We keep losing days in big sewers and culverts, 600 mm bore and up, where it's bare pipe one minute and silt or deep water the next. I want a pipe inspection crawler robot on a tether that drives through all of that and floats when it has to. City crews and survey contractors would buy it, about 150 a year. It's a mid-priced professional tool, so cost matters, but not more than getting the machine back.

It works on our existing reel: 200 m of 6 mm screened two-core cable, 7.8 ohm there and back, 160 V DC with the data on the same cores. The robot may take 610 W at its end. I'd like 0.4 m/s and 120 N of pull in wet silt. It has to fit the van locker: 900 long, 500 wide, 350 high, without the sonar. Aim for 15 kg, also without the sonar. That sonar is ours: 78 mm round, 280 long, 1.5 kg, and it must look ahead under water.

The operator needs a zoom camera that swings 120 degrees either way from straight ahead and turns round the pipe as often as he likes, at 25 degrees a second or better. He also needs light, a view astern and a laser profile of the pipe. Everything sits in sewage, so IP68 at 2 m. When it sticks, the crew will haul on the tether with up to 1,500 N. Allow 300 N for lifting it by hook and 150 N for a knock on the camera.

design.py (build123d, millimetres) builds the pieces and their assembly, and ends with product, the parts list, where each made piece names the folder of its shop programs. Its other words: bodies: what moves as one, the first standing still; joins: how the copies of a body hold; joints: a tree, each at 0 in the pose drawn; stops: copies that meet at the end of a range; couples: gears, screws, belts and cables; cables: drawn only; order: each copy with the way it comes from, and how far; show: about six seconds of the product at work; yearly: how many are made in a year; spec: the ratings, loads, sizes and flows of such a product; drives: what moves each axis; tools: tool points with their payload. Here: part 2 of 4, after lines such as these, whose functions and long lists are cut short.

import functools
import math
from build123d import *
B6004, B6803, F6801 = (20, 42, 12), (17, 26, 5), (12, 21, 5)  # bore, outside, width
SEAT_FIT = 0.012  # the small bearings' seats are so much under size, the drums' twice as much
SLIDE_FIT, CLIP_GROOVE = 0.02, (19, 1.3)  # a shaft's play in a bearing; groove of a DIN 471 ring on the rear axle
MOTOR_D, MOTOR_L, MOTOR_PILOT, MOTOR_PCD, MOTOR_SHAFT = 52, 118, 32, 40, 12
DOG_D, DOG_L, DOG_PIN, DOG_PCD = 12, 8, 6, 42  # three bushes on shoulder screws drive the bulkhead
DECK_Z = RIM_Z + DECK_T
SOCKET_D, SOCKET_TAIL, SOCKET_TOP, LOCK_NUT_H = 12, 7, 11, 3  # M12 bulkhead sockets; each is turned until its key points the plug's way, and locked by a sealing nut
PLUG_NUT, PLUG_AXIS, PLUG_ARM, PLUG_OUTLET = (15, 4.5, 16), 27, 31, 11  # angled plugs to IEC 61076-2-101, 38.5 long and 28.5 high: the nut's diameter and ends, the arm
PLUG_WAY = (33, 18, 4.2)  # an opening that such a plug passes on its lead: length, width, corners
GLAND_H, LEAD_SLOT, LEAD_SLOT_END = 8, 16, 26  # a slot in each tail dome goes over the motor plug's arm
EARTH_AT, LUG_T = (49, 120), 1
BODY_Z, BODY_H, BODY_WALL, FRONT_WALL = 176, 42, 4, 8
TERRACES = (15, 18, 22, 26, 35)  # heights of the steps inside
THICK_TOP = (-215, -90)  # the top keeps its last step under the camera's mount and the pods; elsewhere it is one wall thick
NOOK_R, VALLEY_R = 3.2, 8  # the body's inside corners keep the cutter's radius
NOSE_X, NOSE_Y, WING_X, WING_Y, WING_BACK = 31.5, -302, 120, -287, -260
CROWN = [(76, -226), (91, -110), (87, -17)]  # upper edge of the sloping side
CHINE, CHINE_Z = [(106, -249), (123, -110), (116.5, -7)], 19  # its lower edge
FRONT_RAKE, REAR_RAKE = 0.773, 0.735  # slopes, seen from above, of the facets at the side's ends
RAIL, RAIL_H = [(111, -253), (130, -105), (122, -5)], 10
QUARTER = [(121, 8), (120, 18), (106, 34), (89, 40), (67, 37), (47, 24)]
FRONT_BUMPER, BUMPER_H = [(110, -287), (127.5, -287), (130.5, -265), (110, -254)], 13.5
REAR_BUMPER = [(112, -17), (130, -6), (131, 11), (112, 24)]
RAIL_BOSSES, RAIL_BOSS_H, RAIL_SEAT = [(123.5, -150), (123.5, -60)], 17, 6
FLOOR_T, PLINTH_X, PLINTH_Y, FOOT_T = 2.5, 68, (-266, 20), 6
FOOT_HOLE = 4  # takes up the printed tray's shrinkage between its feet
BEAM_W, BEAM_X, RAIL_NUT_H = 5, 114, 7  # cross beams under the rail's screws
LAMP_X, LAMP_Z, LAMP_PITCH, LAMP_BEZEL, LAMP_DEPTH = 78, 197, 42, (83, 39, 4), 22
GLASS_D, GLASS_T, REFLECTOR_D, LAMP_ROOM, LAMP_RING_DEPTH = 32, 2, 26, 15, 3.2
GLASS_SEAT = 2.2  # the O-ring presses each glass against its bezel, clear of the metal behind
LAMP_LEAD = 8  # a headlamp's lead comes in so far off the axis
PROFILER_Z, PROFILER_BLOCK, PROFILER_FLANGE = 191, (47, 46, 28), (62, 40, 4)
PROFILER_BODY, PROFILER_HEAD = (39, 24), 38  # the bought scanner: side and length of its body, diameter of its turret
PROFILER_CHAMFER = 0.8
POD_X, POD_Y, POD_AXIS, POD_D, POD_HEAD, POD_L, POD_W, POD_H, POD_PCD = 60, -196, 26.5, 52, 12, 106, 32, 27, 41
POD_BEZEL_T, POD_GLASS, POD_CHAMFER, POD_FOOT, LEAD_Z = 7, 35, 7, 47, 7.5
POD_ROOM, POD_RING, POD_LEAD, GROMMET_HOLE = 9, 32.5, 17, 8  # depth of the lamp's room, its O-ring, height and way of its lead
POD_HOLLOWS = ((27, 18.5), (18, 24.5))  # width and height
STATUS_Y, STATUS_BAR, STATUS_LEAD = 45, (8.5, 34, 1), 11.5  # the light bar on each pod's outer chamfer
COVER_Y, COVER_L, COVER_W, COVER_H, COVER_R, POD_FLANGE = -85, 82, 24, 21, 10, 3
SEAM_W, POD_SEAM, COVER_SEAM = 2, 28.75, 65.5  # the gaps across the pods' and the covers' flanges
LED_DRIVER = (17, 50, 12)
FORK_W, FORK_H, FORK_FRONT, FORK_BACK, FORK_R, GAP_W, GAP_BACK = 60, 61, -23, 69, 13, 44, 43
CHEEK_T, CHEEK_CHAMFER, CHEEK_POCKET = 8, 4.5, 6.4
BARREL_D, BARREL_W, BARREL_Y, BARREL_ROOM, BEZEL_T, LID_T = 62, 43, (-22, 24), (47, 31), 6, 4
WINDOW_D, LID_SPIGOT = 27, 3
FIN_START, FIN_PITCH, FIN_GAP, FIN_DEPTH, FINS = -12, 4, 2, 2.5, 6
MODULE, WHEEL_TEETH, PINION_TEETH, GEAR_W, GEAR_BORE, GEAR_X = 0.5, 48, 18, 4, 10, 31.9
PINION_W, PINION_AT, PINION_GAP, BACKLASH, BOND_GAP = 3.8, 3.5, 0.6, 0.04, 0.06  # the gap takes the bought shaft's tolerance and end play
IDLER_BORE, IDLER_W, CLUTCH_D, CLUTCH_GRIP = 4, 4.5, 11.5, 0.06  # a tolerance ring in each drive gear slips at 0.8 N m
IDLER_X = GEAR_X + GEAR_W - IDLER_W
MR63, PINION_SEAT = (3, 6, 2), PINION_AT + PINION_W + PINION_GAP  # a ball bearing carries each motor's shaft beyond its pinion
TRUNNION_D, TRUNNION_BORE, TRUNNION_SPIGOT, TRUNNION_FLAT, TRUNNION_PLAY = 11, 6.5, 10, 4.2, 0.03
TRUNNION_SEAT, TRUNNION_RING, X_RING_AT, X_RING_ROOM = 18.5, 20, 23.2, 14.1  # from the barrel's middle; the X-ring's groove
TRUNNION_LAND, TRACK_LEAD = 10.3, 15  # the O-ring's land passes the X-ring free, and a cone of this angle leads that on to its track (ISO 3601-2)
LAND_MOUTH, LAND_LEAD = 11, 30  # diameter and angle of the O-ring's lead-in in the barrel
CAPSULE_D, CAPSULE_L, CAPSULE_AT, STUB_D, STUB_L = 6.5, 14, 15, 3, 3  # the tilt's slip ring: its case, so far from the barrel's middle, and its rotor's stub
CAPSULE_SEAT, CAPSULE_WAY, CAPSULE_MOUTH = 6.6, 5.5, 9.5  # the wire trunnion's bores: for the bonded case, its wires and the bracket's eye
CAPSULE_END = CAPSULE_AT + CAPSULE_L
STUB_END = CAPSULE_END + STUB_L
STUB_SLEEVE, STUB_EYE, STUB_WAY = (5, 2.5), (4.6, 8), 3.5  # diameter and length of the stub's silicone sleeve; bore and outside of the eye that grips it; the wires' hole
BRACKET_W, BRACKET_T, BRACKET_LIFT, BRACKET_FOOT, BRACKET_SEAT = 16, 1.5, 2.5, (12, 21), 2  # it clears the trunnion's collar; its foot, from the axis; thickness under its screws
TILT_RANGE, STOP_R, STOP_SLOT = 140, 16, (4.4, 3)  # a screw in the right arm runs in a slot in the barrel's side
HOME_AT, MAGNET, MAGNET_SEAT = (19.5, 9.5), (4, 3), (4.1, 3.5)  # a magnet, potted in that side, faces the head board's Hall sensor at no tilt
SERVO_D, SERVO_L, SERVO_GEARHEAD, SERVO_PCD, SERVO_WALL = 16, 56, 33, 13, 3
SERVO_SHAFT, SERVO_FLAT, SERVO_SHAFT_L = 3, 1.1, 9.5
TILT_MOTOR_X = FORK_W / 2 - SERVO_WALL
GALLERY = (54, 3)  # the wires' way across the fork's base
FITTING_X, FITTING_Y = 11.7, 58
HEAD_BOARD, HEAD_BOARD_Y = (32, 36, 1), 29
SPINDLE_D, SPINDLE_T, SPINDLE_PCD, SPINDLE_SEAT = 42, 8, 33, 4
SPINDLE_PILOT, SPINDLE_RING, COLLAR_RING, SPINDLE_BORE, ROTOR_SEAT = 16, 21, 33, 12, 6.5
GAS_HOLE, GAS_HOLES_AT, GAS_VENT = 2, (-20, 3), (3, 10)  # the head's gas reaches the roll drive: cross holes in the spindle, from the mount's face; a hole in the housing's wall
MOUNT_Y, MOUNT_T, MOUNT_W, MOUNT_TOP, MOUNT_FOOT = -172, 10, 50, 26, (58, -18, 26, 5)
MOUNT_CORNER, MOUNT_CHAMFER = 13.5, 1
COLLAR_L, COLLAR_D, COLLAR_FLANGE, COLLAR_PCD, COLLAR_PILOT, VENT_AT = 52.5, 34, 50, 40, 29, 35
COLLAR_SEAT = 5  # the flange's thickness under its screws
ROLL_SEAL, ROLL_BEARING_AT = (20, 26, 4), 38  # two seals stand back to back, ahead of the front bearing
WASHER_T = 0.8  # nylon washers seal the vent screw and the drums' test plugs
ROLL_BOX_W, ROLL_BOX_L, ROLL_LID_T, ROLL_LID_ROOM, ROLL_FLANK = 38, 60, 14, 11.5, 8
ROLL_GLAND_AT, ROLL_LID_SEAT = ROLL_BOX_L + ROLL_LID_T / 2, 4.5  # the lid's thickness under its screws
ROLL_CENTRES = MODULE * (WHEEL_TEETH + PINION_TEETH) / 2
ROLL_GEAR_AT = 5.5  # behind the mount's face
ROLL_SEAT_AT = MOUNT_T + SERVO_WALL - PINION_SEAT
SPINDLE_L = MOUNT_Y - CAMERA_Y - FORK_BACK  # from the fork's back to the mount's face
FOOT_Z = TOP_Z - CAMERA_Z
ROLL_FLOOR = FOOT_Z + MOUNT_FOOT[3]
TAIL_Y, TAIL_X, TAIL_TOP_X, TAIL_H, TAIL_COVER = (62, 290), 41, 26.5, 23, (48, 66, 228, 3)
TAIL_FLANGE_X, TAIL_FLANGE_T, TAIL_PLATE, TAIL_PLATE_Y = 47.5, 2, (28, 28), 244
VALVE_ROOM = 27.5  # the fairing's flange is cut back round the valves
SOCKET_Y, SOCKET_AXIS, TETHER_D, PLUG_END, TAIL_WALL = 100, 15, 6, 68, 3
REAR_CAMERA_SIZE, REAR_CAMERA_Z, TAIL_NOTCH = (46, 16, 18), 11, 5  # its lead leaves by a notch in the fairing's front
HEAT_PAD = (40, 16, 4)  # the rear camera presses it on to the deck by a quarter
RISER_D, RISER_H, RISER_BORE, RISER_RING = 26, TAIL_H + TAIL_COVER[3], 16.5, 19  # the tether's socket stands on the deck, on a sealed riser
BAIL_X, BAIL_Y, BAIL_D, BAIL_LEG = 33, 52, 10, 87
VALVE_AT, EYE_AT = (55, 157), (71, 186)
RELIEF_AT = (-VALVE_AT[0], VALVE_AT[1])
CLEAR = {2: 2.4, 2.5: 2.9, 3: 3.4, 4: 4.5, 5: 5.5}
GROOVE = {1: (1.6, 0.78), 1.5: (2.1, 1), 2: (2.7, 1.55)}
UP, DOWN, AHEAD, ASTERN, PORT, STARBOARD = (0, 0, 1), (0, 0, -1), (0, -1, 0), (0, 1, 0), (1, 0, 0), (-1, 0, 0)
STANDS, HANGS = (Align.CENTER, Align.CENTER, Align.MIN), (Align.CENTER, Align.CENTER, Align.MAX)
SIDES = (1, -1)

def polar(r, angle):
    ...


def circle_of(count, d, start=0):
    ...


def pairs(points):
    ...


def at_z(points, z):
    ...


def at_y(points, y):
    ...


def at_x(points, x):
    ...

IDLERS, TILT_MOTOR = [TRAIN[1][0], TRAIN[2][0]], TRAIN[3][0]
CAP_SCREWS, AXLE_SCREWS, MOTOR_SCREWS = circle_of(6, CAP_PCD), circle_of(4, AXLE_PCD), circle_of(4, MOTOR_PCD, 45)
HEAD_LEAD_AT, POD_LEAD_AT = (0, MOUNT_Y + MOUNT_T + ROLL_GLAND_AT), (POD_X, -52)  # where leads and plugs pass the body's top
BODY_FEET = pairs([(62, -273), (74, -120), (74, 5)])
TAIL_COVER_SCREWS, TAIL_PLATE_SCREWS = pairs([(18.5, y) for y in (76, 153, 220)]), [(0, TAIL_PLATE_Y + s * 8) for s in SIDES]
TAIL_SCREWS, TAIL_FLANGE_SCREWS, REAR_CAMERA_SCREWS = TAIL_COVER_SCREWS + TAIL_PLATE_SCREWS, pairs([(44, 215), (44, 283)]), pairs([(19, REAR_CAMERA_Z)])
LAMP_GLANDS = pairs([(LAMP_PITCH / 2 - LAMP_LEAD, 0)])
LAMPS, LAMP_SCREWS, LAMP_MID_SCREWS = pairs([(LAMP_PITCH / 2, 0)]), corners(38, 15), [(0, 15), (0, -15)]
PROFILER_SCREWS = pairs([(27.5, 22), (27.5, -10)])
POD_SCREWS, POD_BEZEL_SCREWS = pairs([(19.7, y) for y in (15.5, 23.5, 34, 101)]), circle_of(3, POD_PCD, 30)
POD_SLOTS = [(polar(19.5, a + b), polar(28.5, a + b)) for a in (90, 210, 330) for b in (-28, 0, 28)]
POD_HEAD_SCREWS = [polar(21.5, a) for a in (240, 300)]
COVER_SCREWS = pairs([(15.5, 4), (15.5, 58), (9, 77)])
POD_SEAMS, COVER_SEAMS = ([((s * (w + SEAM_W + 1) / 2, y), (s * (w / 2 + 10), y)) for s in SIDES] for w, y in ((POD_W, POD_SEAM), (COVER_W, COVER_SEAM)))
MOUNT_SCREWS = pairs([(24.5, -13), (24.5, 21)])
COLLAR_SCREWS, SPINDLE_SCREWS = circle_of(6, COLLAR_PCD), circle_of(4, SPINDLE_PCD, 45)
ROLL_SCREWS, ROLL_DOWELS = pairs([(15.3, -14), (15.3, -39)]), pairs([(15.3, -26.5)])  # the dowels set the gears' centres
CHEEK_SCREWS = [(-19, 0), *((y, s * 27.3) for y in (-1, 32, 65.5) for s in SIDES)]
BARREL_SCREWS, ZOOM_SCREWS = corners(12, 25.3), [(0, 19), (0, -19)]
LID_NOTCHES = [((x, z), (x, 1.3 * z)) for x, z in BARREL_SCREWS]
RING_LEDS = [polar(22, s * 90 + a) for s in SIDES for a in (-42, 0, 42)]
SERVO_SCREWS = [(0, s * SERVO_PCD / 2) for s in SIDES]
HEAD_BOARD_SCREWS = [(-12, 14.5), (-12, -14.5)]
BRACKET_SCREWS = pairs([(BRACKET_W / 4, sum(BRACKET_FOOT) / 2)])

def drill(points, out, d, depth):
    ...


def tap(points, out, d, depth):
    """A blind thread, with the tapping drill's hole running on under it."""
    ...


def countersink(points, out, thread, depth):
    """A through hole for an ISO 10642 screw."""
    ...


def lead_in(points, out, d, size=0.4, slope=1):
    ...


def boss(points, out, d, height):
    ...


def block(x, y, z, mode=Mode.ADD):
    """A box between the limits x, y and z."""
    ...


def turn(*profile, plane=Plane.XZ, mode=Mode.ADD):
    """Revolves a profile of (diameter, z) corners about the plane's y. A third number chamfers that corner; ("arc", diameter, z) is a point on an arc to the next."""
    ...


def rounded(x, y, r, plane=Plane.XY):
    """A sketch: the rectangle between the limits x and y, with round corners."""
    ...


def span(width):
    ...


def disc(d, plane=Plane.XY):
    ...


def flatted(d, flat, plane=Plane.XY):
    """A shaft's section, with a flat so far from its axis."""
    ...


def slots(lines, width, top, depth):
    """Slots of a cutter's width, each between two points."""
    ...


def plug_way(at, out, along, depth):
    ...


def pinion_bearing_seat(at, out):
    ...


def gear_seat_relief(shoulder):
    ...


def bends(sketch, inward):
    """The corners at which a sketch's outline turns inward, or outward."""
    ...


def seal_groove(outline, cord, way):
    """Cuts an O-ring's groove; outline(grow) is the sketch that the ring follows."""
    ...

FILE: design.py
# ---------------------------------------------------------------- red body
def body_plan(*extras, side=CHINE, nook=NOOK_R):
    """The body from above, along the given edge of its side; extras: "rail", "bumper", "bosses"."""
    with BuildSketch() as sketch:
        with BuildLine():
            Polyline(side[2], (QUARTER[0][0], side[2][1] + (QUARTER[0][0] - side[2][0]) * REAR_RAKE), *QUARTER, (0, QUARTER[-1][1]), (0, NOSE_Y), (NOSE_X, NOSE_Y), (NOSE_X, WING_Y), (WING_X, WING_Y), (WING_X, WING_BACK), side[0])
            ThreePointArc(*side)
        make_face()
        if "rail" in extras:
            with BuildLine():
                ThreePointArc(*RAIL)
                Polyline(RAIL[2], (100, RAIL[2][1]), (100, RAIL[0][1]), RAIL[0])
            make_face()
            Polygon(*REAR_BUMPER, align=None)
        if "bumper" in extras:
            Polygon(*FRONT_BUMPER, align=None)
        if "bosses" in extras:
            with Locations(RAIL_BOSSES):
                Circle(4.5)
        mirror(about=Plane.YZ)
        if nook:
            fillet(bends(sketch.sketch_local, inward=True), nook)
    return sketch.sketch


def flank():
    """What the sloping left side takes off the body."""
    sections = []
    for (a, b, c), z in ((CHINE, CHINE_Z), (CROWN, BODY_H)):
        with BuildSketch(Plane.XY.offset(z)) as sketch:
            with BuildLine():
                ThreePointArc(a, b, c)
                Polyline(c, (150, c[1] + (150 - c[0]) * REAR_RAKE), (150, a[1] - (150 - a[0]) * FRONT_RAKE), a)
            make_face()
            fillet(vertices().sort_by(Axis.X)[:2], VALLEY_R)
        sections.append(sketch.sketch)
    with BuildPart() as part:
        loft(sections, ruled=True)
    return part.part


def body_room(height):
    """The hollow under the body, as far out as it may go at this height."""
    share = (height + BODY_WALL - CHINE_Z) / (BODY_H - CHINE_Z)
    side = [(x + (x_top - x) * share, y + (y_top - y) * share) for (x, y), (x_top, y_top) in zip(CHINE, CROWN)]
    with BuildSketch() as sketch:
        add(body_plan(side=side, nook=0))
        offset(amount=-BODY_WALL, kind=Kind.INTERSECTION)
        with Locations((0, WING_Y + FRONT_WALL)):
            Rectangle(3 * WING_X, 200, align=(Align.CENTER, Align.MAX), mode=Mode.SUBTRACT)
        fillet(bends(sketch.sketch_local, inward=False), 6.2)
    return sketch.sketch


def top_inserts():
    pods = [(s * POD_X + x, POD_Y + y) for s in SIDES for x, y in POD_SCREWS]
    covers = [(s * POD_X + x, COVER_Y + y) for s in SIDES for x, y in COVER_SCREWS]
    return pods, covers, [(x, MOUNT_Y + y) for x, y in MOUNT_SCREWS]


def front_inserts():
    lamps = [(s * LAMP_X + x, WING_Y, LAMP_Z - BODY_Z + z) for s in SIDES for x, z in LAMP_SCREWS]
    return lamps + [(x, NOSE_Y, PROFILER_Z - BODY_Z + z) for x, z in PROFILER_SCREWS]


def top_recesses():
    """Where the body's top is thinned, round a pad for each driver cover's inserts."""
    with BuildSketch() as sketch:
        add(body_room(BODY_H - BODY_WALL))
        add(rounded(span(2 * WING_X + 20), THICK_TOP, 1), mode=Mode.SUBTRACT)
        for s in SIDES:
            add(rounded(sorted((s * (POD_X - 21), s * WING_X)), (THICK_TOP[0], COVER_Y + COVER_L + 1), 6), mode=Mode.SUBTRACT)
        fillet(bends(sketch.sketch_local, inward=False), 6.2)
    return sketch.sketch


def nose_room():
    return rounded(span(2 * (NOSE_X - BODY_WALL)), (NOSE_Y + FRONT_WALL, WING_Y + 2 * FRONT_WALL), 6.2)


def make_body_shell():
    with BuildPart() as part:
        extrude(body_plan(), BODY_H)
        add([flank(), flank().mirror(Plane.YZ)], mode=Mode.SUBTRACT)
        extrude(body_plan("bosses"), RAIL_BOSS_H)
        extrude(body_plan("bosses", "bumper"), BUMPER_H)
        extrude(body_plan("bosses", "bumper", "rail"), RAIL_H)
        for height in TERRACES:
            extrude(body_room(height), height, mode=Mode.SUBTRACT)
        extrude(nose_room(), TERRACES[-1], mode=Mode.SUBTRACT)
        extrude(top_recesses(), BODY_H - BODY_WALL, dir=UP, mode=Mode.SUBTRACT)
        drill(at_z(pairs(RAIL_BOSSES), BODY_H), UP, CLEAR[3], BODY_H)
        drill(at_z(pairs(RAIL_BOSSES), BODY_H), UP, 6, BODY_H - RAIL_SEAT)
        with BuildSketch(Plane.XZ.offset(-WING_Y)):
            with Locations(pairs([(LAMP_X, LAMP_Z - BODY_Z)])):
                SlotCenterToCenter(LAMP_PITCH, 36.4)
        extrude(amount=-LAMP_DEPTH - 1, mode=Mode.SUBTRACT)
        drill(at_z(sum(top_inserts(), []), BODY_H), UP, 4, BODY_H - TERRACES[-1])
        drill(front_inserts(), AHEAD, 3.5, 6)
        plug_way((0, NOSE_Y, PROFILER_Z - BODY_Z), AHEAD, PORT, FRONT_WALL)
        plug_way((*HEAD_LEAD_AT, BODY_H), UP, PORT, BODY_H - TERRACES[-1])
        for point in at_z(pairs([POD_LEAD_AT]), BODY_H):
            plug_way(point, UP, ASTERN, BODY_H - TERRACES[-1])
    return part.part


def make_body_tray():
    """The body's floor, on a plinth that is screwed to the deck."""
    deck = DECK_Z - BODY_Z
    with BuildPart() as part:
        extrude(body_plan("bosses", "bumper", "rail"), -FLOOR_T)
        extrude(rounded(span(2 * PLINTH_X), PLINTH_Y, 6), deck)
        for x, y in BODY_FEET:
            extrude(rounded((x - 6, x + 6), (y - 6, y + 12), 2, Plane.XY.offset(deck)) if y < PLINTH_Y[0] else rounded((x - 8, x + 8), (y - 7, y + 7), 2, Plane.XY.offset(deck)), FOOT_T)
        boss(at_z(pairs(RAIL_BOSSES), 0), DOWN, 8, RAIL_NUT_H)
        extrude(rounded(span(2 * (PLINTH_X - FLOOR_T)), (PLINTH_Y[0] + FLOOR_T, PLINTH_Y[1] - FLOOR_T), 3.5), deck, mode=Mode.SUBTRACT)
        for x, y in RAIL_BOSSES:
            block(span(2 * x), (y - BEAM_W / 2, y + BEAM_W / 2), (-RAIL_NUT_H, 0))
            block(span(2 * BEAM_X), (y - BEAM_W / 2, y + BEAM_W / 2), (0, TERRACES[0] - 1))
        drill(at_z(BODY_FEET, 0), UP, 7, FLOOR_T)
        drill(at_z(BODY_FEET, deck), DOWN, FOOT_HOLE, FOOT_T)
        drill(at_z(pairs(RAIL_BOSSES), 0), UP, 4, RAIL_NUT_H)
        for y in (-200, -40):  # drains
            block(span(2 * PLINTH_X + 2), (y - 10, y + 10), (deck, deck + 3), Mode.SUBTRACT)
        block(span(PLUG_WAY[0]), (PLINTH_Y[1] - FLOOR_T, PLINTH_Y[1]), (deck, deck + PLUG_WAY[1]), Mode.SUBTRACT)  # the rear camera's plug comes in here
    return part.part


# ---------------------------------------------------------------- lamps and profiler; z = 0 on the body's face, +z ahead
def make_headlamp_housing():
    with BuildPart() as part:
        with BuildSketch():
            SlotCenterToCenter(LAMP_PITCH, 36)
        extrude(amount=-LAMP_DEPTH)
        drill(at_z(LAMPS, 0), UP, GLASS_D + 0.2, GLASS_SEAT)
        drill(at_z(LAMPS, 0), UP, 30.2, LAMP_RING_DEPTH)
        drill(at_z(LAMPS, 0), UP, REFLECTOR_D + 0.2, LAMP_ROOM)
        drill(at_z(LAMP_GLANDS, -LAMP_ROOM), UP, 10, LAMP_DEPTH - LAMP_ROOM)
        tap(at_z(LAMP_MID_SCREWS, 0), UP, 2.5, 8)
    return part.part


def make_headlamp_bezel():
    w, h, t = LAMP_BEZEL
    with BuildPart() as part:
        extrude(rounded(span(w), span(h), 2.5), t)
        chamfer(faces().sort_by(Axis.Z)[-1].edges(), 0.6)
        drill(at_z(LAMPS, t), UP, 28, t)
        lead_in(at_z(LAMPS, t), UP, 28, 2.5)
        drill(at_z(LAMP_SCREWS + LAMP_MID_SCREWS, t), UP, CLEAR[2.5], t)
        drill(at_z(LAMP_SCREWS + LAMP_MID_SCREWS, t), UP, 4.8, 2.2)
    return part.part


def make_profiler_housing():
    (w, h, length), (flange_w, flange_h, flange_t) = PROFILER_BLOCK, PROFILER_FLANGE
    top = LAMP_Z - PROFILER_Z + flange_h / 2
    with BuildPart() as part:
        extrude(rounded(span(w), (top - 2 - h, top - 2), 5), length)
        fillet(faces().sort_by(Axis.Z)[-1].edges(), 2)
        extrude(rounded(span(flange_w), (top - flange_h, top), 3), flange_t)
        extrude(rounded(span(PROFILER_BODY[0] + 0.4), span(PROFILER_BODY[0] + 0.4), 4.4), PROFILER_BODY[1], mode=Mode.SUBTRACT)
        drill([(0, 0, length)], UP, PROFILER_HEAD + 0.4, length - PROFILER_BODY[1])
        lead_in([(0, 0, length)], UP, PROFILER_HEAD + 0.4, PROFILER_CHAMFER)
        drill(at_z(PROFILER_SCREWS, flange_t), UP, CLEAR[2.5], flange_t)
    return part.part


def make_pod_head():
    """z = 0 on the lamp's face, +z ahead."""
    with BuildPart() as part:
        turn((0, -POD_HEAD), (POD_D, -POD_HEAD, 0.5), (POD_D, 0), (28.4, 0, 0.3), (28.4, -POD_ROOM), (0, -POD_ROOM))
        drill([(0, POD_LEAD - POD_AXIS, -POD_ROOM)], UP, 7, POD_HEAD - POD_ROOM)
        seal_groove(lambda grow: disc(POD_RING + 2 * grow), 1.5, DOWN)
        tap(at_z(POD_BEZEL_SCREWS, 0), UP, 3, 7)
        countersink(at_z(POD_HEAD_SCREWS, 0), UP, 3, POD_HEAD)
    return part.part


def make_pod_body():
    """z = 0 on the body's top, y = 0 on the lamp's face."""
    with BuildPart() as part:
        block(span(POD_W), (POD_HEAD, POD_L), (0, POD_H))
        chamfer(edges().filter_by(Axis.Y).group_by(Axis.Z)[-1], POD_CHAMFER)
        block(span(POD_FOOT), (POD_HEAD, POD_L), (0, POD_FLANGE))
        for width, height in POD_HOLLOWS:
            extrude(rounded(span(width), (POD_HEAD + 11, POD_L - 4), 5.5), height, mode=Mode.SUBTRACT)
        drill([(0, POD_HEAD, POD_LEAD)], AHEAD, 7, 14)
        tap([(x, POD_HEAD, POD_AXIS + z) for x, z in POD_HEAD_SCREWS], AHEAD, 3, 8.8)
        drill(at_z(POD_SCREWS, POD_FLANGE), UP, CLEAR[3], POD_FLANGE)
        slots(POD_SEAMS, SEAM_W, POD_FLANGE, POD_FLANGE)
        drill([(0, POD_L, LEAD_Z)], ASTERN, GROMMET_HOLE, 7)
        drill(at_z(pairs([(STATUS_LEAD, STATUS_Y)]), POD_H), UP, 2.5, POD_H - POD_HOLLOWS[0][1])  # the light bar's leads are potted in one of them
    return part.part


def make_pod_bezel():
    with BuildPart() as part:
        turn((POD_GLASS + 0.2, 0), (POD_D, 0), (POD_D, 2), (38, POD_BEZEL_T), (28, POD_BEZEL_T, 1), (28, GLASS_SEAT), (POD_GLASS + 0.2, GLASS_SEAT))
        drill(at_z(POD_BEZEL_SCREWS, POD_BEZEL_T), UP, CLEAR[3], POD_BEZEL_T)
        drill(at_z(POD_BEZEL_SCREWS, POD_BEZEL_T), UP, 6, 3)
        slots(POD_SLOTS, 3, POD_BEZEL_T, 3)  # for cooling
    return part.part


def make_driver_cover():
    with BuildPart() as part:
        block(span(COVER_W), (0, 64), (0, COVER_H))
        fillet(edges().filter_by(Axis.Y).group_by(Axis.Z)[-1], COVER_R)
        block(span(38), (0, COVER_L), (0, POD_FLANGE))
        extrude(rounded(span(LED_DRIVER[0] + 1), (4, 60), 3.2), LED_DRIVER[2], mode=Mode.SUBTRACT)
        drill(at_z(COVER_SCREWS, POD_FLANGE), UP, CLEAR[3], POD_FLANGE)
        slots(COVER_SEAMS, SEAM_W, POD_FLANGE, POD_FLANGE)
        drill([(0, 0, LEAD_Z)], AHEAD, GROMMET_HOLE, 7.5)
    return part.part


# ---------------------------------------------------------------- camera head
def cheek_outline(x):
    with BuildSketch(Plane.YZ.offset(x)) as sketch:
        with Locations((FORK_FRONT, 0)):
            Rectangle(FORK_BACK - FORK_FRONT, FORK_H, align=(Align.MIN, Align.CENTER))
        fillet(vertices().group_by(Axis.X)[0], FORK_R)
    return sketch.sketch


def cheek_seal(grow=0.0, x=0.0):
    return rounded((-15.5 - grow, 65 + grow), span(2 * (24 + grow)), 8 + grow, Plane.YZ.offset(x))


def make_fork():
    side, back = FORK_W / 2, Plane.XZ.offset(-FORK_BACK)
    motor_screws = [(TILT_MOTOR[0] + y, TILT_MOTOR[1] + z) for y, z in SERVO_SCREWS]
    with BuildPart() as part:
        extrude(cheek_outline(-side), FORK_W)
        block(span(GAP_W), (FORK_FRONT, GAP_BACK), span(FORK_H), Mode.SUBTRACT)
        drill([(side, 0, 0)], PORT, TRUNNION_D + 0.3, FORK_W)
        for s, out, way in ((1, PORT, STARBOARD), (-1, STARBOARD, PORT)):
            drill([(s * side, 0, 0)], out, X_RING_ROOM, side - X_RING_AT)
            drill([(s * side, 0, 0)], out, F6801[1] - SEAT_FIT, 4)  # seat of an F6801
            lead_in([(s * side, 0, 0)], out, F6801[1] - SEAT_FIT, 0.3)
            seal_groove(lambda grow: cheek_seal(grow, s * side), 1, way)
            tap(at_x(CHEEK_SCREWS, s * side), out, 2, 5)
        drill([(-side, *TILT_MOTOR)], STARBOARD, SERVO_D + 0.5, side + TILT_MOTOR_X)
        drill([(side, *TILT_MOTOR)], PORT, 7.1, SERVO_WALL)
        countersink(at_x(motor_screws, side), PORT, 2, SERVO_WALL)
        drill([(-side, 0, -STOP_R)], STARBOARD, 4, side - GAP_W / 2)
        drill(at_x(IDLERS, side), PORT, 5, 5.5)
        drill([(-side, *GALLERY)], STARBOARD, 10, side + 16)
        drill([(side, *GALLERY)], PORT, GAS_VENT[0], side)  # the gas goes on under the left cover and through the gear trunnion into the barrel
        tap([(-side, HEAD_BOARD_Y + y, z) for y, z in HEAD_BOARD_SCREWS], STARBOARD, 2, 5)
        tap(at_x(BRACKET_SCREWS, -side), STARBOARD, 2, 5)
        drill([(0, FORK_BACK, 0)], ASTERN, SPINDLE_PILOT, 2.5)
        drill([(0, FORK_BACK, 0)], ASTERN, 7, FORK_BACK - GALLERY[0])
        seal_groove(lambda grow: disc(SPINDLE_RING + 2 * grow, back), 1, AHEAD)
        tap(at_y(SPINDLE_SCREWS, FORK_BACK), ASTERN, 3, 4.8)
        tap(at_z(pairs([(FITTING_X, FITTING_Y)]), FORK_H / 2), UP, 8, 7)
        drill(at_z(pairs([(FITTING_X, FITTING_Y - 1.8)]), FORK_H / 2), UP, 3, FORK_H / 2 - GALLERY[1])
    return part.part


def make_cheek_cover():
    """x = 0 on the fork's side. On the left, the boss inside holds the tilt pinion's bearing, which centres the cover as it goes on."""
    seat = PINION_SEAT - SERVO_WALL
    with BuildPart() as part:
        extrude(cheek_outline(0), CHEEK_T)
        chamfer([e for e in faces().sort_by(Axis.X)[-1].edges() if e.center().Y < FORK_BACK - 1], CHEEK_CHAMFER)
        extrude(cheek_seal(-2), CHEEK_POCKET, mode=Mode.SUBTRACT)
        boss([(CHEEK_POCKET, *TILT_MOTOR)], STARBOARD, MR63[1] + 1.4, CHEEK_POCKET - seat)
        pinion_bearing_seat((seat, *TILT_MOTOR), STARBOARD)
        drill(at_x(CHEEK_SCREWS, CHEEK_T), PORT, CLEAR[2], CHEEK_T)
        drill(at_x(CHEEK_SCREWS, CHEEK_T), PORT, 4.2, CHEEK_T - 2.5)
    return part.part


def barrel_outline(d, w, y=0.0, r=0.0):
    """A circle with two flats, across the barrel at y."""
    with BuildSketch(Plane.XZ.offset(-y)) as sketch:
        Circle(d / 2)
        Rectangle(w, d + 2, mode=Mode.INTERSECT)
        if r:
            fillet([v for v in vertices() if abs(abs(v.X) - w / 2) < 1e-6], r)
    return sketch.sketch


def barrel_seal(grow=0.0, y=0.0):
    return barrel_outline(50.6 + 2 * grow, 36.6 + 2 * grow, y, 6 + grow)

def stop_slot():
    """The stop screw meets its ends at the tilt's limits."""
    reach = TILT_RANGE - math.degrees((STOP_SLOT[0] - 4) / 2 / STOP_R)
    with BuildSketch(Plane.YZ.offset(-BARREL_W / 2)) as sketch:
        with BuildLine() as path:
            CenterArc((0, 0), STOP_R, -90 - reach, 2 * reach)
        SlotArc(path.line.edge(), STOP_SLOT[0])
    return sketch.sketch


def make_barrel():
    front, back = BARREL_Y
    with BuildPart() as part:
        extrude(barrel_outline(BARREL_D, BARREL_W, front), front - back)
        for y in (FIN_START + k * FIN_PITCH for k in range(FINS)):
            turn((BARREL_D - 2 * FIN_DEPTH, y), (BARREL_D + 2, y), (BARREL_D + 2, y + FIN_GAP), (BARREL_D - 2 * FIN_DEPTH, y + FIN_GAP), plane=Plane.XY, mode=Mode.SUBTRACT)
        extrude(barrel_outline(*BARREL_ROOM, front, 5.5), front - back, mode=Mode.SUBTRACT)
        extrude(flatted(TRUNNION_SPIGOT, TRUNNION_FLAT, Plane.YZ), BARREL_W / 2, both=True, mode=Mode.SUBTRACT)
        for s, out in zip(SIDES, (PORT, STARBOARD)):
            drill([(s * BARREL_W / 2, 0, 0)], out, TRUNNION_LAND, BARREL_W / 2 - TRUNNION_SEAT)
            lead_in([(s * BARREL_W / 2, 0, 0)], out, TRUNNION_LAND, (LAND_MOUTH - TRUNNION_LAND) / 2, math.tan(math.radians(LAND_LEAD)))
        extrude(stop_slot(), STOP_SLOT[1], dir=PORT, mode=Mode.SUBTRACT)
        drill([(-BARREL_W / 2, *HOME_AT)], STARBOARD, *MAGNET_SEAT)
        for y, out, way in ((front, AHEAD, ASTERN), (back, ASTERN, AHEAD)):
            seal_groove(lambda grow: barrel_seal(grow, y), 1, way)
            tap(at_y(BARREL_SCREWS, y), out, 2, 5)
    return part.part


def make_camera_bezel():
    """y = 0 on the barrel's front."""
    with BuildPart() as part:
        extrude(barrel_outline(BARREL_D, BARREL_W), BEZEL_T)
        chamfer(faces().sort_by(Axis.Y)[0].edges(), 0.8)
        drill([(0, 0, 0)], ASTERN, WINDOW_D, BEZEL_T)
        drill([(0, 0, 0)], ASTERN, 30.2, GLASS_T)
        lead_in([(0, -BEZEL_T, 0)], AHEAD, WINDOW_D, 3.5)
        drill(at_y(RING_LEDS, 0), ASTERN, 4, BEZEL_T)
        lead_in(at_y(RING_LEDS, -BEZEL_T), AHEAD, 4, 1.4)
        drill(at_y(BARREL_SCREWS, 0), ASTERN, CLEAR[2], BEZEL_T)
    return part.part


def make_barrel_lid():
    """y = 0 on the barrel's back; the zoom module is screwed to its spigot."""
    with BuildPart() as part:
        extrude(barrel_outline(BARREL_D, BARREL_W), -LID_T)
        chamfer(faces().sort_by(Axis.Y)[-1].edges(), 0.8)
        extrude(barrel_outline(BARREL_ROOM[0] - 0.2, BARREL_ROOM[1] - 0.2, 0, 5.5), LID_SPIGOT)
        drill(at_y(BARREL_SCREWS, LID_T), ASTERN, CLEAR[2], LID_T)
        with BuildSketch(Plane.XZ.offset(-LID_T)):  # the screws' heads lie in notches
            for inner, outer in LID_NOTCHES:
                SlotCenterPoint((Vector(inner) + Vector(outer)) / 2, outer, 5)
        extrude(amount=LID_T / 2, mode=Mode.SUBTRACT)
        tap(at_y(ZOOM_SCREWS, -LID_SPIGOT), AHEAD, 2, 4.6)
    return part.part


def trunnion(bore, end):
    """z = 0 on the barrel's middle. Keyed by a flat, sealed by an O-ring and held by a DIN 471 ring inside the barrel, it slides through its bearing up to a collar.
    end: the rest of the profile."""
    wall, seat, groove = BARREL_ROOM[1] / 2, FORK_W / 2 + 1.1, TRUNNION_LAND - 2 * GROOVE[1][1]
    spigot, land, track, journal = TRUNNION_SPIGOT - TRUNNION_PLAY, TRUNNION_LAND - TRUNNION_PLAY, TRUNNION_D - TRUNNION_PLAY, F6801[0] - SLIDE_FIT
    cone = (track - land) / 2 / math.tan(math.radians(TRACK_LEAD))
    turn((bore, wall - 2.3), (spigot, wall - 2.3, 0.2), (spigot, wall - 1.1), (9.6, wall - 1.1), (9.6, wall), (spigot, wall), (spigot, TRUNNION_SEAT), (land, TRUNNION_SEAT + 0.3),
         (land, TRUNNION_RING - 0.7), (groove, TRUNNION_RING - 0.7), (groove, TRUNNION_RING + 0.7), (land, TRUNNION_RING + 0.7), (land, BARREL_W / 2), (track, BARREL_W / 2 + cone),
         (track, seat - F6801[2]), (journal, seat - F6801[2], 0.3), (journal, seat), (14, seat), (14, GEAR_X), *end)
    block((TRUNNION_FLAT - TRUNNION_PLAY / 2, TRUNNION_D), span(TRUNNION_D), (0, TRUNNION_SEAT), Mode.SUBTRACT)


def make_gear_trunnion():
    with BuildPart() as part:
        trunnion(TRUNNION_BORE, [(GEAR_BORE, GEAR_X), (GEAR_BORE, GEAR_X + GEAR_W, 0.3), (TRUNNION_BORE, GEAR_X + GEAR_W)])
        gear_seat_relief(GEAR_X)
    return part.part


def make_wire_trunnion():
    """The case of a 6.5 mm capsule slip ring is bonded in its bore, against the shoulder."""
    with BuildPart() as part:
        trunnion(CAPSULE_WAY, [(CAPSULE_MOUTH, GEAR_X, 0.3), (CAPSULE_MOUTH, CAPSULE_END), (CAPSULE_SEAT, CAPSULE_END, 0.4), (CAPSULE_SEAT, CAPSULE_AT), (CAPSULE_WAY, CAPSULE_AT)])
    return part.part


def make_rotor_bracket():
    """z = 0 on the fork's right side. Its eye holds the tilt slip ring's rotor still, and its plate keeps the wires off the turning trunnion."""
    top, eye = BRACKET_LIFT + BRACKET_T, STUB_END - STUB_SLEEVE[1] - FORK_W / 2
    with BuildPart() as part:
        extrude(rounded(span(BRACKET_W), (-BRACKET_W / 2, BRACKET_FOOT[1]), 3), top)
        block(span(BRACKET_W), (-BRACKET_W / 2, BRACKET_FOOT[0]), (0, BRACKET_LIFT), Mode.SUBTRACT)
        boss([(0, 0, eye)], UP, STUB_EYE[1], top - eye)
        drill([(0, 0, eye)], DOWN, STUB_EYE[0], STUB_SLEEVE[1])
        lead_in([(0, 0, eye)], DOWN, STUB_EYE[0])
        drill([(0, 0, top)], UP, STUB_WAY, top - eye)
        lead_in([(0, 0, top)], UP, STUB_WAY)
        drill(at_z(BRACKET_SCREWS, top), UP, CLEAR[2], top)
        drill(at_z(BRACKET_SCREWS, top), UP, 4.6, top - BRACKET_SEAT)
    return part.part


def make_idler_pin():
    """z = 0 on the fork's side; the idler turns on it in grease."""
    seat, journal = IDLER_X - FORK_W / 2, IDLER_BORE - 0.04
    with BuildPart() as part:
        turn((0, -5), (5.03, -5, 0.3), (5.03, 0), (8, 0), (8, seat), (journal, seat), (journal, CHEEK_POCKET - 0.2, 0.3), (0, CHEEK_POCKET - 0.2))
    return part.part


def gear_outline(teeth):
    """Involute teeth of 20 degrees, thinned by the backlash."""
    pitch = MODULE * teeth / 2
    base, root, tip = pitch * math.cos(math.radians(20)), pitch - 1.25 * MODULE, pitch + MODULE
    involute = lambda r: math.tan(a := math.acos(min(base / r, 1))) - a
    half = lambda r: math.degrees((math.pi * MODULE / 2 - BACKLASH) / (2 * pitch) + involute(pitch) - involute(r))
    with BuildSketch() as sketch:
        with BuildLine():
            for a in (360 * k / teeth for k in range(teeth)):
                for s in SIDES:
                    ThreePointArc([polar(r, a + s * half(r)) for r in (max(root, base), pitch, tip)])
                    if base > root:
                        Line(polar(root, a + s * half(root)), polar(base, a + s * half(base)))
                Line(polar(tip, a - half(tip)), polar(tip, a + half(tip)))
                Line(polar(root, a + half(root)), polar(root, a + 360 / teeth - half(root)))
        make_face()
    return sketch.sketch


def make_drive_gear():
    with BuildPart() as part:
        extrude(gear_outline(WHEEL_TEETH), GEAR_W)
        drill([(0, 0, GEAR_W)], UP, CLUTCH_D, GEAR_W)
    return part.part


def make_idler_gear():
    with BuildPart() as part:
        extrude(gear_outline(WHEEL_TEETH), IDLER_W)
        drill([(0, 0, IDLER_W)], UP, IDLER_BORE, IDLER_W)
    return part.part


def make_pinion():
    with BuildPart() as part:
        extrude(gear_outline(PINION_TEETH), PINION_W)
        extrude(flatted(SERVO_SHAFT + BOND_GAP, SERVO_FLAT + BOND_GAP / 2), PINION_W, mode=Mode.SUBTRACT)
    return part.part


def make_head_board():
    with BuildPart() as part:
        extrude(rounded(span(HEAD_BOARD[0]), span(HEAD_BOARD[1]), 2), HEAD_BOARD[2])
        drill(at_z([(-y, z) for y, z in HEAD_BOARD_SCREWS], HEAD_BOARD[2]), UP, 2.2, HEAD_BOARD[2])
    return part.part


def make_spindle():
    """z = 0 on the fork's back. It slides into two 6803 bearings, with a DIN 471 ring behind the second; a cone leads the seals on to their track."""
    land, gear, journal = SPINDLE_L - ROLL_BEARING_AT - B6803[2], SPINDLE_L + ROLL_GEAR_AT, B6803[0] - SLIDE_FIT
    with BuildPart() as part:
        turn((SPINDLE_BORE, -2.3), (SPINDLE_PILOT - 0.04, -2.3, 0.3), (SPINDLE_PILOT - 0.04, 0), (SPINDLE_D, 0, 0.5), (SPINDLE_D, SPINDLE_T, 0.8),
             (ROLL_SEAL[0], SPINDLE_T), (ROLL_SEAL[0], land - 2.2), (ROLL_SEAL[0] - 2, land), (journal, land),
             (journal, SPINDLE_L), (16.2, SPINDLE_L), (16.2, SPINDLE_L + 1.1), (journal, SPINDLE_L + 1.1), (journal, gear, 0.5), (GEAR_BORE, gear), (GEAR_BORE, gear + GEAR_W, 0.3),
             (ROTOR_SEAT, gear + GEAR_W), (ROTOR_SEAT, SPINDLE_L - 3), (SPINDLE_BORE, SPINDLE_L - 3))
        gear_seat_relief(gear)
        drill([(B6803[0] / 2, 0, SPINDLE_L + z) for z in GAS_HOLES_AT], PORT, GAS_HOLE, B6803[0] / 2)
        drill(at_z(SPINDLE_SCREWS, SPINDLE_T), UP, CLEAR[3], SPINDLE_T)
        drill(at_z(SPINDLE_SCREWS, SPINDLE_T), UP, 6, SPINDLE_T - SPINDLE_SEAT)
    return part.part


def make_collar():
    """z = 0 on the mount's face, +z ahead."""
    seat = B6803[1] - SEAT_FIT
    with BuildPart() as part:
        turn((seat, -1.7), (COLLAR_PILOT - 0.04, -1.7, 0.3), (COLLAR_PILOT - 0.04, 0), (COLLAR_FLANGE, 0), (COLLAR_FLANGE, COLLAR_SEAT + 2, 1),
             (COLLAR_D - 2, COLLAR_SEAT + 2), (COLLAR_D - 2, 12), (COLLAR_D, 12), (COLLAR_D, COLLAR_L, 0.8), (seat, COLLAR_L, 0.4), (seat, ROLL_BEARING_AT), (23, ROLL_BEARING_AT), (23, B6803[2]), (seat, B6803[2]))
        drill(at_z(COLLAR_SCREWS, COLLAR_SEAT), UP, CLEAR[2.5], COLLAR_SEAT)
        drill(at_z(COLLAR_SCREWS, COLLAR_SEAT + 2), UP, 5, 2)
        drill([(0, COLLAR_D / 2, VENT_AT)], ASTERN, 4, 7)
        drill([(0, COLLAR_D / 2, VENT_AT)], ASTERN, 9.4, WASHER_T)
    return part.part


def make_camera_mount():
    """The origin is on the roll axis, on the front face."""
    foot_w, foot_front, foot_back, foot_t = MOUNT_FOOT
    with BuildPart() as part:
        block(span(MOUNT_W), (0, MOUNT_T), (FOOT_Z, MOUNT_TOP))
        chamfer(edges().filter_by(Axis.Y).group_by(Axis.Z)[-1], MOUNT_CORNER)
        chamfer([e for e in faces().sort_by(Axis.Y)[0].edges() if e.center().Z > MOUNT_TOP - MOUNT_CORNER], MOUNT_CHAMFER)
        block(span(foot_w), (foot_front, foot_back), (FOOT_Z, ROLL_FLOOR))
        fillet([e for e in edges().filter_by(Axis.Y) if abs(e.center().Z - ROLL_FLOOR) < 0.1 and abs(e.center().X) < foot_w / 2 - 1], 3.5)
        drill([(0, 0, 0)], AHEAD, COLLAR_PILOT, 1.9)
        drill([(0, 0, 0)], AHEAD, 25, MOUNT_T)
        drill([(0, MOUNT_T, 0)], ASTERN, 26, MOUNT_T - ROLL_SEAT_AT)
        drill([(0, MOUNT_T, -ROLL_CENTRES)], ASTERN, 12, MOUNT_T - ROLL_SEAT_AT)  # the pinion's room and its bearing's seat
        pinion_bearing_seat((0, ROLL_SEAT_AT, -ROLL_CENTRES), ASTERN)
        seal_groove(lambda grow: disc(COLLAR_RING + 2 * grow, Plane.XZ), 1, ASTERN)
        tap(at_y(COLLAR_SCREWS, 0), AHEAD, 2.5, 5.7)
        tap(at_y(ROLL_SCREWS, MOUNT_T), ASTERN, 3, 6.8)
        drill(at_y(ROLL_DOWELS, MOUNT_T), ASTERN, 2.98, 5)
        drill(at_z(MOUNT_SCREWS, ROLL_FLOOR), UP, CLEAR[3], foot_t)
    return part.part


def roll_outline():
    with BuildSketch(Plane.XZ) as sketch:
        Circle(ROLL_BOX_W / 2)
        Rectangle(ROLL_BOX_W, -ROLL_FLOOR, align=(Align.CENTER, Align.MAX))
    return sketch.sketch


def roll_seal(grow=0.0, y=0.0):
    """Round the gears and the motor: wide at the wheel, narrow at the pinion."""
    with BuildSketch(Plane.XZ.offset(-y)) as sketch:
        with BuildLine():
            wheel, pinion, lean = 15.5 + grow, 8.1 + grow, math.degrees(math.asin(7.4 / 24))
            low = lambda a: Vector(0, -24) + Vector(*polar(pinion, a))
            ThreePointArc(polar(wheel, -lean), (0, wheel), polar(wheel, 180 + lean))
            Line(polar(wheel, 180 + lean), low(180 + lean))
            ThreePointArc(low(180 + lean), low(270), low(-lean))
            Line(low(-lean), polar(wheel, -lean))
        make_face()
    return sketch.sketch


def make_roll_housing():
    """y = 0 on the mount's back; its front wall carries the roll motor and the slip ring."""
    motor_screws = [(x, z - ROLL_CENTRES) for x, z in SERVO_SCREWS]
    with BuildPart() as part:
        extrude(roll_outline(), -ROLL_BOX_L)
        extrude(roll_seal(-1.8, ROLL_BOX_L), ROLL_BOX_L - SERVO_WALL, mode=Mode.SUBTRACT)
        seal_groove(roll_seal, 1, ASTERN)
        seal_groove(lambda grow: roll_seal(grow, ROLL_BOX_L), 1, AHEAD)
        drill([(0, 0, 0)], AHEAD, 12.6, SERVO_WALL)
        drill([(0, 0, GAS_VENT[1])], AHEAD, GAS_VENT[0], SERVO_WALL)
        drill([(0, 0, -ROLL_CENTRES)], AHEAD, 7.1, SERVO_WALL)
        countersink(at_y(motor_screws, 0), AHEAD, 2, SERVO_WALL)
        drill(at_y(ROLL_SCREWS, 0), AHEAD, CLEAR[3], ROLL_BOX_L)
        drill(at_y(ROLL_DOWELS, 0), AHEAD, 3.1, 4.5)
        for s in SIDES:  # hollow flanks
            extrude(rounded((8, ROLL_BOX_L - 4), (-35.5, -17.5), 4.2, Plane.YZ.offset(s * ROLL_BOX_W / 2)), -s * ROLL_FLANK, mode=Mode.SUBTRACT)
    return part.part


def make_roll_lid():
    """The head's lead comes up into it, behind the motor."""
    with BuildPart() as part:
        extrude(roll_outline(), -ROLL_LID_T)
        extrude(roll_seal(-1.8), -ROLL_LID_ROOM, mode=Mode.SUBTRACT)
        drill(at_y(ROLL_SCREWS, 0), AHEAD, CLEAR[3], ROLL_LID_T)
        drill(at_y(ROLL_SCREWS, ROLL_LID_T), ASTERN, 5.8, ROLL_LID_T - ROLL_LID_SEAT)
        drill([(0, ROLL_LID_T / 2, ROLL_FLOOR)], DOWN, 9, 19)
        drill([(0, ROLL_LID_T / 2, ROLL_FLOOR)], DOWN, 10, 9)
    return part.part


# ---------------------------------------------------------------- tail; z = 0 on the deck
def socket_slot(z):
    """Lets fairing and cover be lifted over the tether's socket."""
    return rounded(span(RISER_D + 1), (SOCKET_Y - RISER_D / 2 - 0.5, SOCKET_Y + 28), RISER_D / 2, Plane.XY.offset(z))


def make_tail_fairing():
    def spine(wall):
        with BuildSketch(Plane.XZ.offset(-TAIL_Y[0] - wall)) as sketch:
            Polygon((wall * 1.2 - TAIL_X, 0), (TAIL_X - wall * 1.2, 0), (TAIL_TOP_X - wall * 0.6, TAIL_H - wall), (wall * 0.6 - TAIL_TOP_X, TAIL_H - wall), align=None)
        return sketch.sketch

    with BuildPart() as part:
        extrude(spine(0), TAIL_Y[1] - TAIL_Y[0], dir=ASTERN)
        extrude(rounded(span(2 * TAIL_FLANGE_X), TAIL_Y, 3), TAIL_FLANGE_T)
        extrude(spine(TAIL_WALL), TAIL_Y[1] - TAIL_Y[0] - 2 * TAIL_WALL, dir=ASTERN, mode=Mode.SUBTRACT)
        boss(at_z(TAIL_SCREWS, 0), UP, 9, TAIL_H - 1)
        drill(at_z(TAIL_SCREWS, TAIL_H), UP, CLEAR[3], TAIL_H)
        drill(at_z(TAIL_FLANGE_SCREWS, TAIL_FLANGE_T), UP, CLEAR[3], TAIL_FLANGE_T)
        drill(at_z([VALVE_AT, RELIEF_AT], TAIL_FLANGE_T), UP, VALVE_ROOM, TAIL_FLANGE_T)
        block(span(TAIL_NOTCH), (TAIL_Y[0], TAIL_Y[0] + TAIL_WALL), (0, TAIL_NOTCH), Mode.SUBTRACT)
        extrude(socket_slot(TAIL_H), -TAIL_WALL, mode=Mode.SUBTRACT)
        extrude(rounded(span(28.6), (REAR_CAMERA_Z - 6.3, REAR_CAMERA_Z + 6.3), 6, Plane.XZ.offset(-TAIL_Y[1])), TAIL_WALL, mode=Mode.SUBTRACT)
        drill(at_y(REAR_CAMERA_SCREWS, TAIL_Y[1]), ASTERN, CLEAR[3], TAIL_WALL)
    return part.part


def make_tail_cover():
    w, front, back, t = TAIL_COVER
    with BuildPart() as part:
        extrude(rounded(span(w), (front, back), 4), t)
        drill(at_z(TAIL_COVER_SCREWS, t), UP, CLEAR[3], t)
        extrude(socket_slot(0), t, mode=Mode.SUBTRACT)
    return part.part


def make_tail_plate():
    """The bright plate behind the cover; it spreads the load of the fairing's last two screws."""
    (w, length), t = TAIL_PLATE, TAIL_COVER[3]
    with BuildPart() as part:
        extrude(rounded(span(w), (TAIL_PLATE_Y - length / 2, TAIL_PLATE_Y + length / 2), 3), t)
        drill(at_z(TAIL_PLATE_SCREWS, t), UP, CLEAR[3], t)
    return part.part


def make_lifting_bail():
    with BuildPart() as part:
        with BuildLine(Plane.XZ) as path:
            Line((BAIL_X, 0), (BAIL_X, BAIL_LEG))
            CenterArc((0, BAIL_LEG), BAIL_X, 0, 180)
            Line((-BAIL_X, BAIL_LEG), (-BAIL_X, 0))
        sweep(disc(BAIL_D, Plane.XY.shift_origin((BAIL_X, 0, 0))), path.wire())
        tap(at_z(pairs([(BAIL_X, 0)]), 0), DOWN, 5, 12)
    return part.part


# ---------------------------------------------------------------- bought parts
HEADS = {2: (3.8, 1.5), 2.5: (4.5, 2), 3: (5.5, 2.5), 4: (7, 3), 5: (8.5, 4)}  # ISO 4762: head, key


def hexagon(across, z, height, mode=Mode.ADD):
    with BuildSketch(Plane.XY.offset(z)) as sketch:
        RegularPolygon(across / 2, 6, major_radius=False)
    extrude(sketch.sketch, height, mode=mode)


@functools.cache
def make_screw(name):
    """A screw by its standard and size, such as "ISO4762 M3x8"."""
    standard, size = name.split(" M")
    d, length = map(float, size.split("x"))
    (head, key), tip = HEADS[d], [(d, -length, 0.12 * d), (0, -length)]
    with BuildPart() as part:
        if standard == "ISO4762":
            turn((0, d), (head, d, 0.1 * d), (head, 0), (d, 0), *tip)
            hexagon(key, d, -0.55 * d, Mode.SUBTRACT)
        elif standard == "ISO7380":
            turn((0, 0.55 * d), (0.9 * d, 0.55 * d), ("arc", 1.5 * d, 0.37 * d), (1.9 * d, 0.09 * d), (1.9 * d, 0), (d, 0), *tip)
            hexagon(0.63 * d, 0.55 * d, -0.35 * d, Mode.SUBTRACT)
        elif standard == "ISO10642":
            turn((0, 0), (2.24 * d, 0), (d, -0.62 * d), *tip)
            hexagon(0.63 * d, 0, -0.44 * d, Mode.SUBTRACT)
        elif standard == "ISO4017":
            turn((0, 0), (d, 0), *tip)
            hexagon(head, 0, 0.7 * d)
        else:
            turn((0, 0), (d, 0), *tip)
            hexagon(d / 2, 0, -0.39 * d, Mode.SUBTRACT)
    return part.part


@functools.cache
def make_ring(bore, outside, start, end):
    """Inserts, spacers, washers, grommets, dowels, glass, bearing and tolerance rings; balls, knurls and waves are left out"""
    with BuildPart() as part:
        turn((bore, start), (outside, start), (outside, end), (bore, end))
    return part.part


@functools.cache
def make_o_ring(bore, cord):
    with BuildPart() as part:
        Torus((bore + cord) / 2, cord / 2)
    return part.part


def make_laid_o_ring(outline, cord):
    """An O-ring as it lies along a groove's outline."""
    path = outline.wire()
    with BuildPart() as part:
        sweep(disc(cord, Plane(path @ 0, z_dir=path % 0)), path)
    return part.part


def make_shaft_seal(shaft, outside, width):
    with BuildPart() as part:
        turn((outside, 0), (outside, width, 0.3), (shaft + 1, width), (shaft - 0.3, 0.3 * width), (shaft + 1.6, 0.1 * width), (shaft + 2.6, width - 1.2), (outside - 2.2, width - 1.2), (outside - 2.2, 0))
    return part.part


def make_circlip(bore, outside, thick):
    with BuildPart() as part:
        turn((bore, 0), (outside, 0), (outside, thick), (bore, thick))
        block((0, outside), span(bore / 5), (0, thick), Mode.SUBTRACT)
    return part.part


def make_flanged_outer_ring():
    with BuildPart() as part:
        turn((15.4, 0), (F6801[1], 0), (F6801[1], 3.9), (23, 3.9), (23, F6801[2]), (15.4, F6801[2]))
    return part.part


def make_key():
    with BuildPart() as part:
        with BuildSketch(Plane.YZ):
            SlotOverall(14, 6, rotation=90)
        extrude(amount=6)
    return part.part


def make_drive_motor():
    """z = 0 on the gearbox's face; the motor and its Hall sensors lie toward +z."""
    with BuildPart() as part:
        turn((MOTOR_SHAFT + 0.1, -3), (MOTOR_PILOT, -3), (MOTOR_PILOT, 0), (MOTOR_D, 0, 0.5), (MOTOR_D, 56), (48, 56), (48, 60), (MOTOR_D - 1, 60), (MOTOR_D - 1, MOTOR_L - 10), (40, MOTOR_L - 10),
             (40, MOTOR_L, 1), (0, MOTOR_L), (0, 20), (MOTOR_SHAFT + 0.1, 20))
        drill(at_z(MOTOR_SCREWS, 0), DOWN, 5, 10)
    return part.part


def make_drive_shaft():
    with BuildPart() as part:
        turn((0, 19.9), (MOTOR_SHAFT, 19.9), (MOTOR_SHAFT, -30, 0.5), (0, -30))
        block((0, 7.5), span(3.98), (-8, -28))
    return part.part


def make_servo():
    """z = 0 on the gearhead's face; motor and encoder follow toward -z."""
    with BuildPart() as part:
        turn((3.1, 1.5), (7, 1.5), (7, 0), (SERVO_D, 0), (SERVO_D, -SERVO_GEARHEAD), (15, -SERVO_GEARHEAD), (15, -SERVO_GEARHEAD - 1), (SERVO_D, -SERVO_GEARHEAD - 1),
             (SERVO_D, 5 - SERVO_L), (15, 5 - SERVO_L), (15, -SERVO_L, 0.5), (0, -SERVO_L), (0, -6), (3.1, -6))
        drill(at_z(SERVO_SCREWS, 0), UP, 2, 4)
    return part.part


def make_servo_shaft():
    with BuildPart() as part:
        turn((0, -5.9), (SERVO_SHAFT, -5.9), (SERVO_SHAFT, SERVO_SHAFT_L, 0.2), (0, SERVO_SHAFT_L))
        block((SERVO_FLAT, SERVO_SHAFT), span(SERVO_SHAFT), (PINION_AT, SERVO_SHAFT_L), Mode.SUBTRACT)
    return part.part


def make_drive_dog():
    """An ISO 7379 shoulder screw; z = 0 on the shoulder's end."""
    with BuildPart() as part:
        turn((0, DOG_L + 4.5), (10, DOG_L + 4.5, 0.6), (10, DOG_L), (DOG_PIN, DOG_L), (DOG_PIN, 0), (5, 0), (5, -9.5, 0.6), (0, -9.5))
        hexagon(3, DOG_L + 4.5, -3, Mode.SUBTRACT)
    return part.part


def make_slip_ring():
    with BuildPart() as part:
        turn((5.1, 0), (12.5, 0), (12.5, 22, 0.5), (0, 22), (0, 10), (5.1, 10))
    return part.part


def make_tilt_slip_ring():
    """z = 0 on the barrel's middle."""
    with BuildPart() as part:
        turn((0, CAPSULE_AT), (CAPSULE_D, CAPSULE_AT), (CAPSULE_D, CAPSULE_END), (0, CAPSULE_END))
        drill([(0, 0, CAPSULE_END)], UP, STUB_D + 0.1, CAPSULE_L - 1)
    return part.part


def make_gland(lead):
    """Its insert closes on the lead and an O-ring seals its seat; body, insert and ring are one solid"""
    with BuildPart() as part:
        turn((0, -7), (10, -7, 0.4), (10, 0), (11, 0), (11, GLAND_H, 1.5), (0, GLAND_H))
        hexagon(13, 0, 4)
        drill([(0, 0, GLAND_H)], UP, lead, GLAND_H + 7)
    return part.part


def make_socket():
    """Its contacts are potted and keyed; all is one solid"""
    with BuildPart() as part:
        turn((0, -SOCKET_TAIL), (SOCKET_D, -SOCKET_TAIL, 0.4), (SOCKET_D, SOCKET_TOP, 0.4), (0, SOCKET_TOP))
    return part.part


def make_lock_nut():
    """The O-ring in its face closes on the seat and on a plain band of the socket, as on an ISO 6149 adjustable stud; nut and ring are one solid"""
    with BuildPart() as part:
        hexagon(15, 0, LOCK_NUT_H)
        drill([(0, 0, LOCK_NUT_H)], UP, SOCKET_D, LOCK_NUT_H)
    return part.part


def make_plug():
    """z = 0 on its socket's seat; the lead leaves toward +y."""
    (nut, start, end), neck = PLUG_NUT, PLUG_OUTLET + 1
    with BuildPart() as part:
        turn((SOCKET_D, start), (nut, start, 0.4), (nut, end, 0.4), (neck, end), (neck, PLUG_AXIS + neck / 2, 0.4), (0, PLUG_AXIS + neck / 2), (0, SOCKET_TOP), (SOCKET_D, SOCKET_TOP))
        boss([(0, 0, PLUG_AXIS)], ASTERN, PLUG_OUTLET, PLUG_ARM)
    return part.part


def make_socket_cap():
    nut, start, _ = PLUG_NUT
    with BuildPart() as part:
        turn((SOCKET_D, start), (nut, start, 0.4), (nut, SOCKET_TOP + 3, 0.8), (0, SOCKET_TOP + 3), (0, SOCKET_TOP), (SOCKET_D, SOCKET_TOP))
    return part.part


def make_module(plate, case, holes):
    """A boxed unit on its base plate."""
    with BuildPart() as part:
        extrude(rounded(span(plate[0]), span(plate[1]), 3), 2)
        extrude(rounded(span(case[0]), span(case[1]), 2), case[2])
        drill(at_z(holes, 2), UP, CLEAR[3], 2)
    return part.part


def make_earth_lug():
    with BuildPart() as part:
        with BuildSketch():
            Circle(3.5)
            Rectangle(4, 11, align=(Align.CENTER, Align.MIN))
            Circle(1.6, mode=Mode.SUBTRACT)
        extrude(amount=LUG_T)
    return part.part


def lead_notch(at, depth):
    """Lets a lead up past an LED board, from this distance off its axis, toward -y, to its rim."""
    extrude(rounded(span(6), (-20, 3 - at), 2.9), depth, mode=Mode.SUBTRACT)


def make_led_star():
    with BuildPart() as part:
        turn((0, 0), (24, 0), (24, 1.6), (5, 1.6), ("arc", 3.6, 3.35), (0, 4.1))
        lead_notch(LAMP_LEAD + 1, 1.6)
    return part.part


def make_reflector():
    height = LAMP_ROOM - GLASS_SEAT - 1.8
    with BuildPart() as part:
        turn((7, 0), (12, 0), (REFLECTOR_D, height - 3), (REFLECTOR_D, height), (REFLECTOR_D - 1, height), ("arc", 18, 4.8))
    return part.part


def make_pod_leds():
    with BuildPart() as part:
        Cylinder(14, 1.6, align=STANDS)
        lead_notch(POD_AXIS - POD_LEAD, 1.6)
        boss(at_z(circle_of(3, 14.6, 110), 1.6), UP, 3.6, 2)
    return part.part


def make_pod_reflector():
    with BuildPart() as part:
        Cylinder(14, POD_ROOM - 1.6, align=STANDS)
        with Locations(circle_of(3, 14.6, 110)):
            Cone(2.2, 6.1, POD_ROOM - 1.6, align=STANDS, mode=Mode.SUBTRACT)
        drill([(0, POD_LEAD - POD_AXIS, 0)], DOWN, 5, 2)  # room for the lead's solder joints
    return part.part


def make_status_bar():
    with BuildPart() as part:
        extrude(rounded(span(STATUS_BAR[0]), span(STATUS_BAR[1]), 1), STATUS_BAR[2])
    return part.part


def make_led_driver():
    with BuildPart() as part:
        extrude(rounded(span(LED_DRIVER[0]), (8, 8 + LED_DRIVER[1]), 3), LED_DRIVER[2])
    return part.part


def make_profiler():
    side, length = PROFILER_BODY
    with BuildPart() as part:
        extrude(rounded(span(side), span(side), 4.4), length)
        turn((0, length), (PROFILER_HEAD, length), (PROFILER_HEAD, 35, 0.6), (35, 35), (35, 36), (37.4, 36, 0.4), (37.4, 38), (36, 38), (36, 45), (37.4, 45), (37.4, 49, 1.2), (0, 49))
        drill(at_z(circle_of(18, 39.4), 49), UP, 3.4, 4)
    return part.part


def make_zoom_module():
    """y = 0 on the lid's spigot."""
    with BuildPart() as part:
        block(span(22), (-29, 0), span(30))
        block(span(10), (-2, 0), span(44))
        turn((0, -29), (24, -29), (24, -42), (21, -42), (16, -39), (9, -39), (9, -38), (0, -38), plane=Plane.XY)
        drill(at_y(ZOOM_SCREWS, 0), ASTERN, CLEAR[2], 2)
    return part.part


def make_rear_camera():
    """z = 0 on the inside of the tail's end, +z astern."""
    w, h, length = REAR_CAMERA_SIZE
    with BuildPart() as part:
        extrude(rounded(span(w), span(h), 3), -length)
        extrude(rounded(span(28), span(12), 5.8), TAIL_WALL + 1)
        drill([(0, 0, TAIL_WALL + 1)], UP, 8, 1)
        drill(at_z(pairs([(9, 0)]), TAIL_WALL + 1), UP, 4, 0.6)
        drill(at_z([(x, 0) for x, _ in REAR_CAMERA_SCREWS], 0), UP, 3, 7)
    return part.part


def make_heat_pad():
    """As it lies pressed under the rear camera."""
    with BuildPart() as part:
        Box(*HEAT_PAD[:2], REAR_CAMERA_Z - REAR_CAMERA_SIZE[1] / 2, align=STANDS)
    return part.part
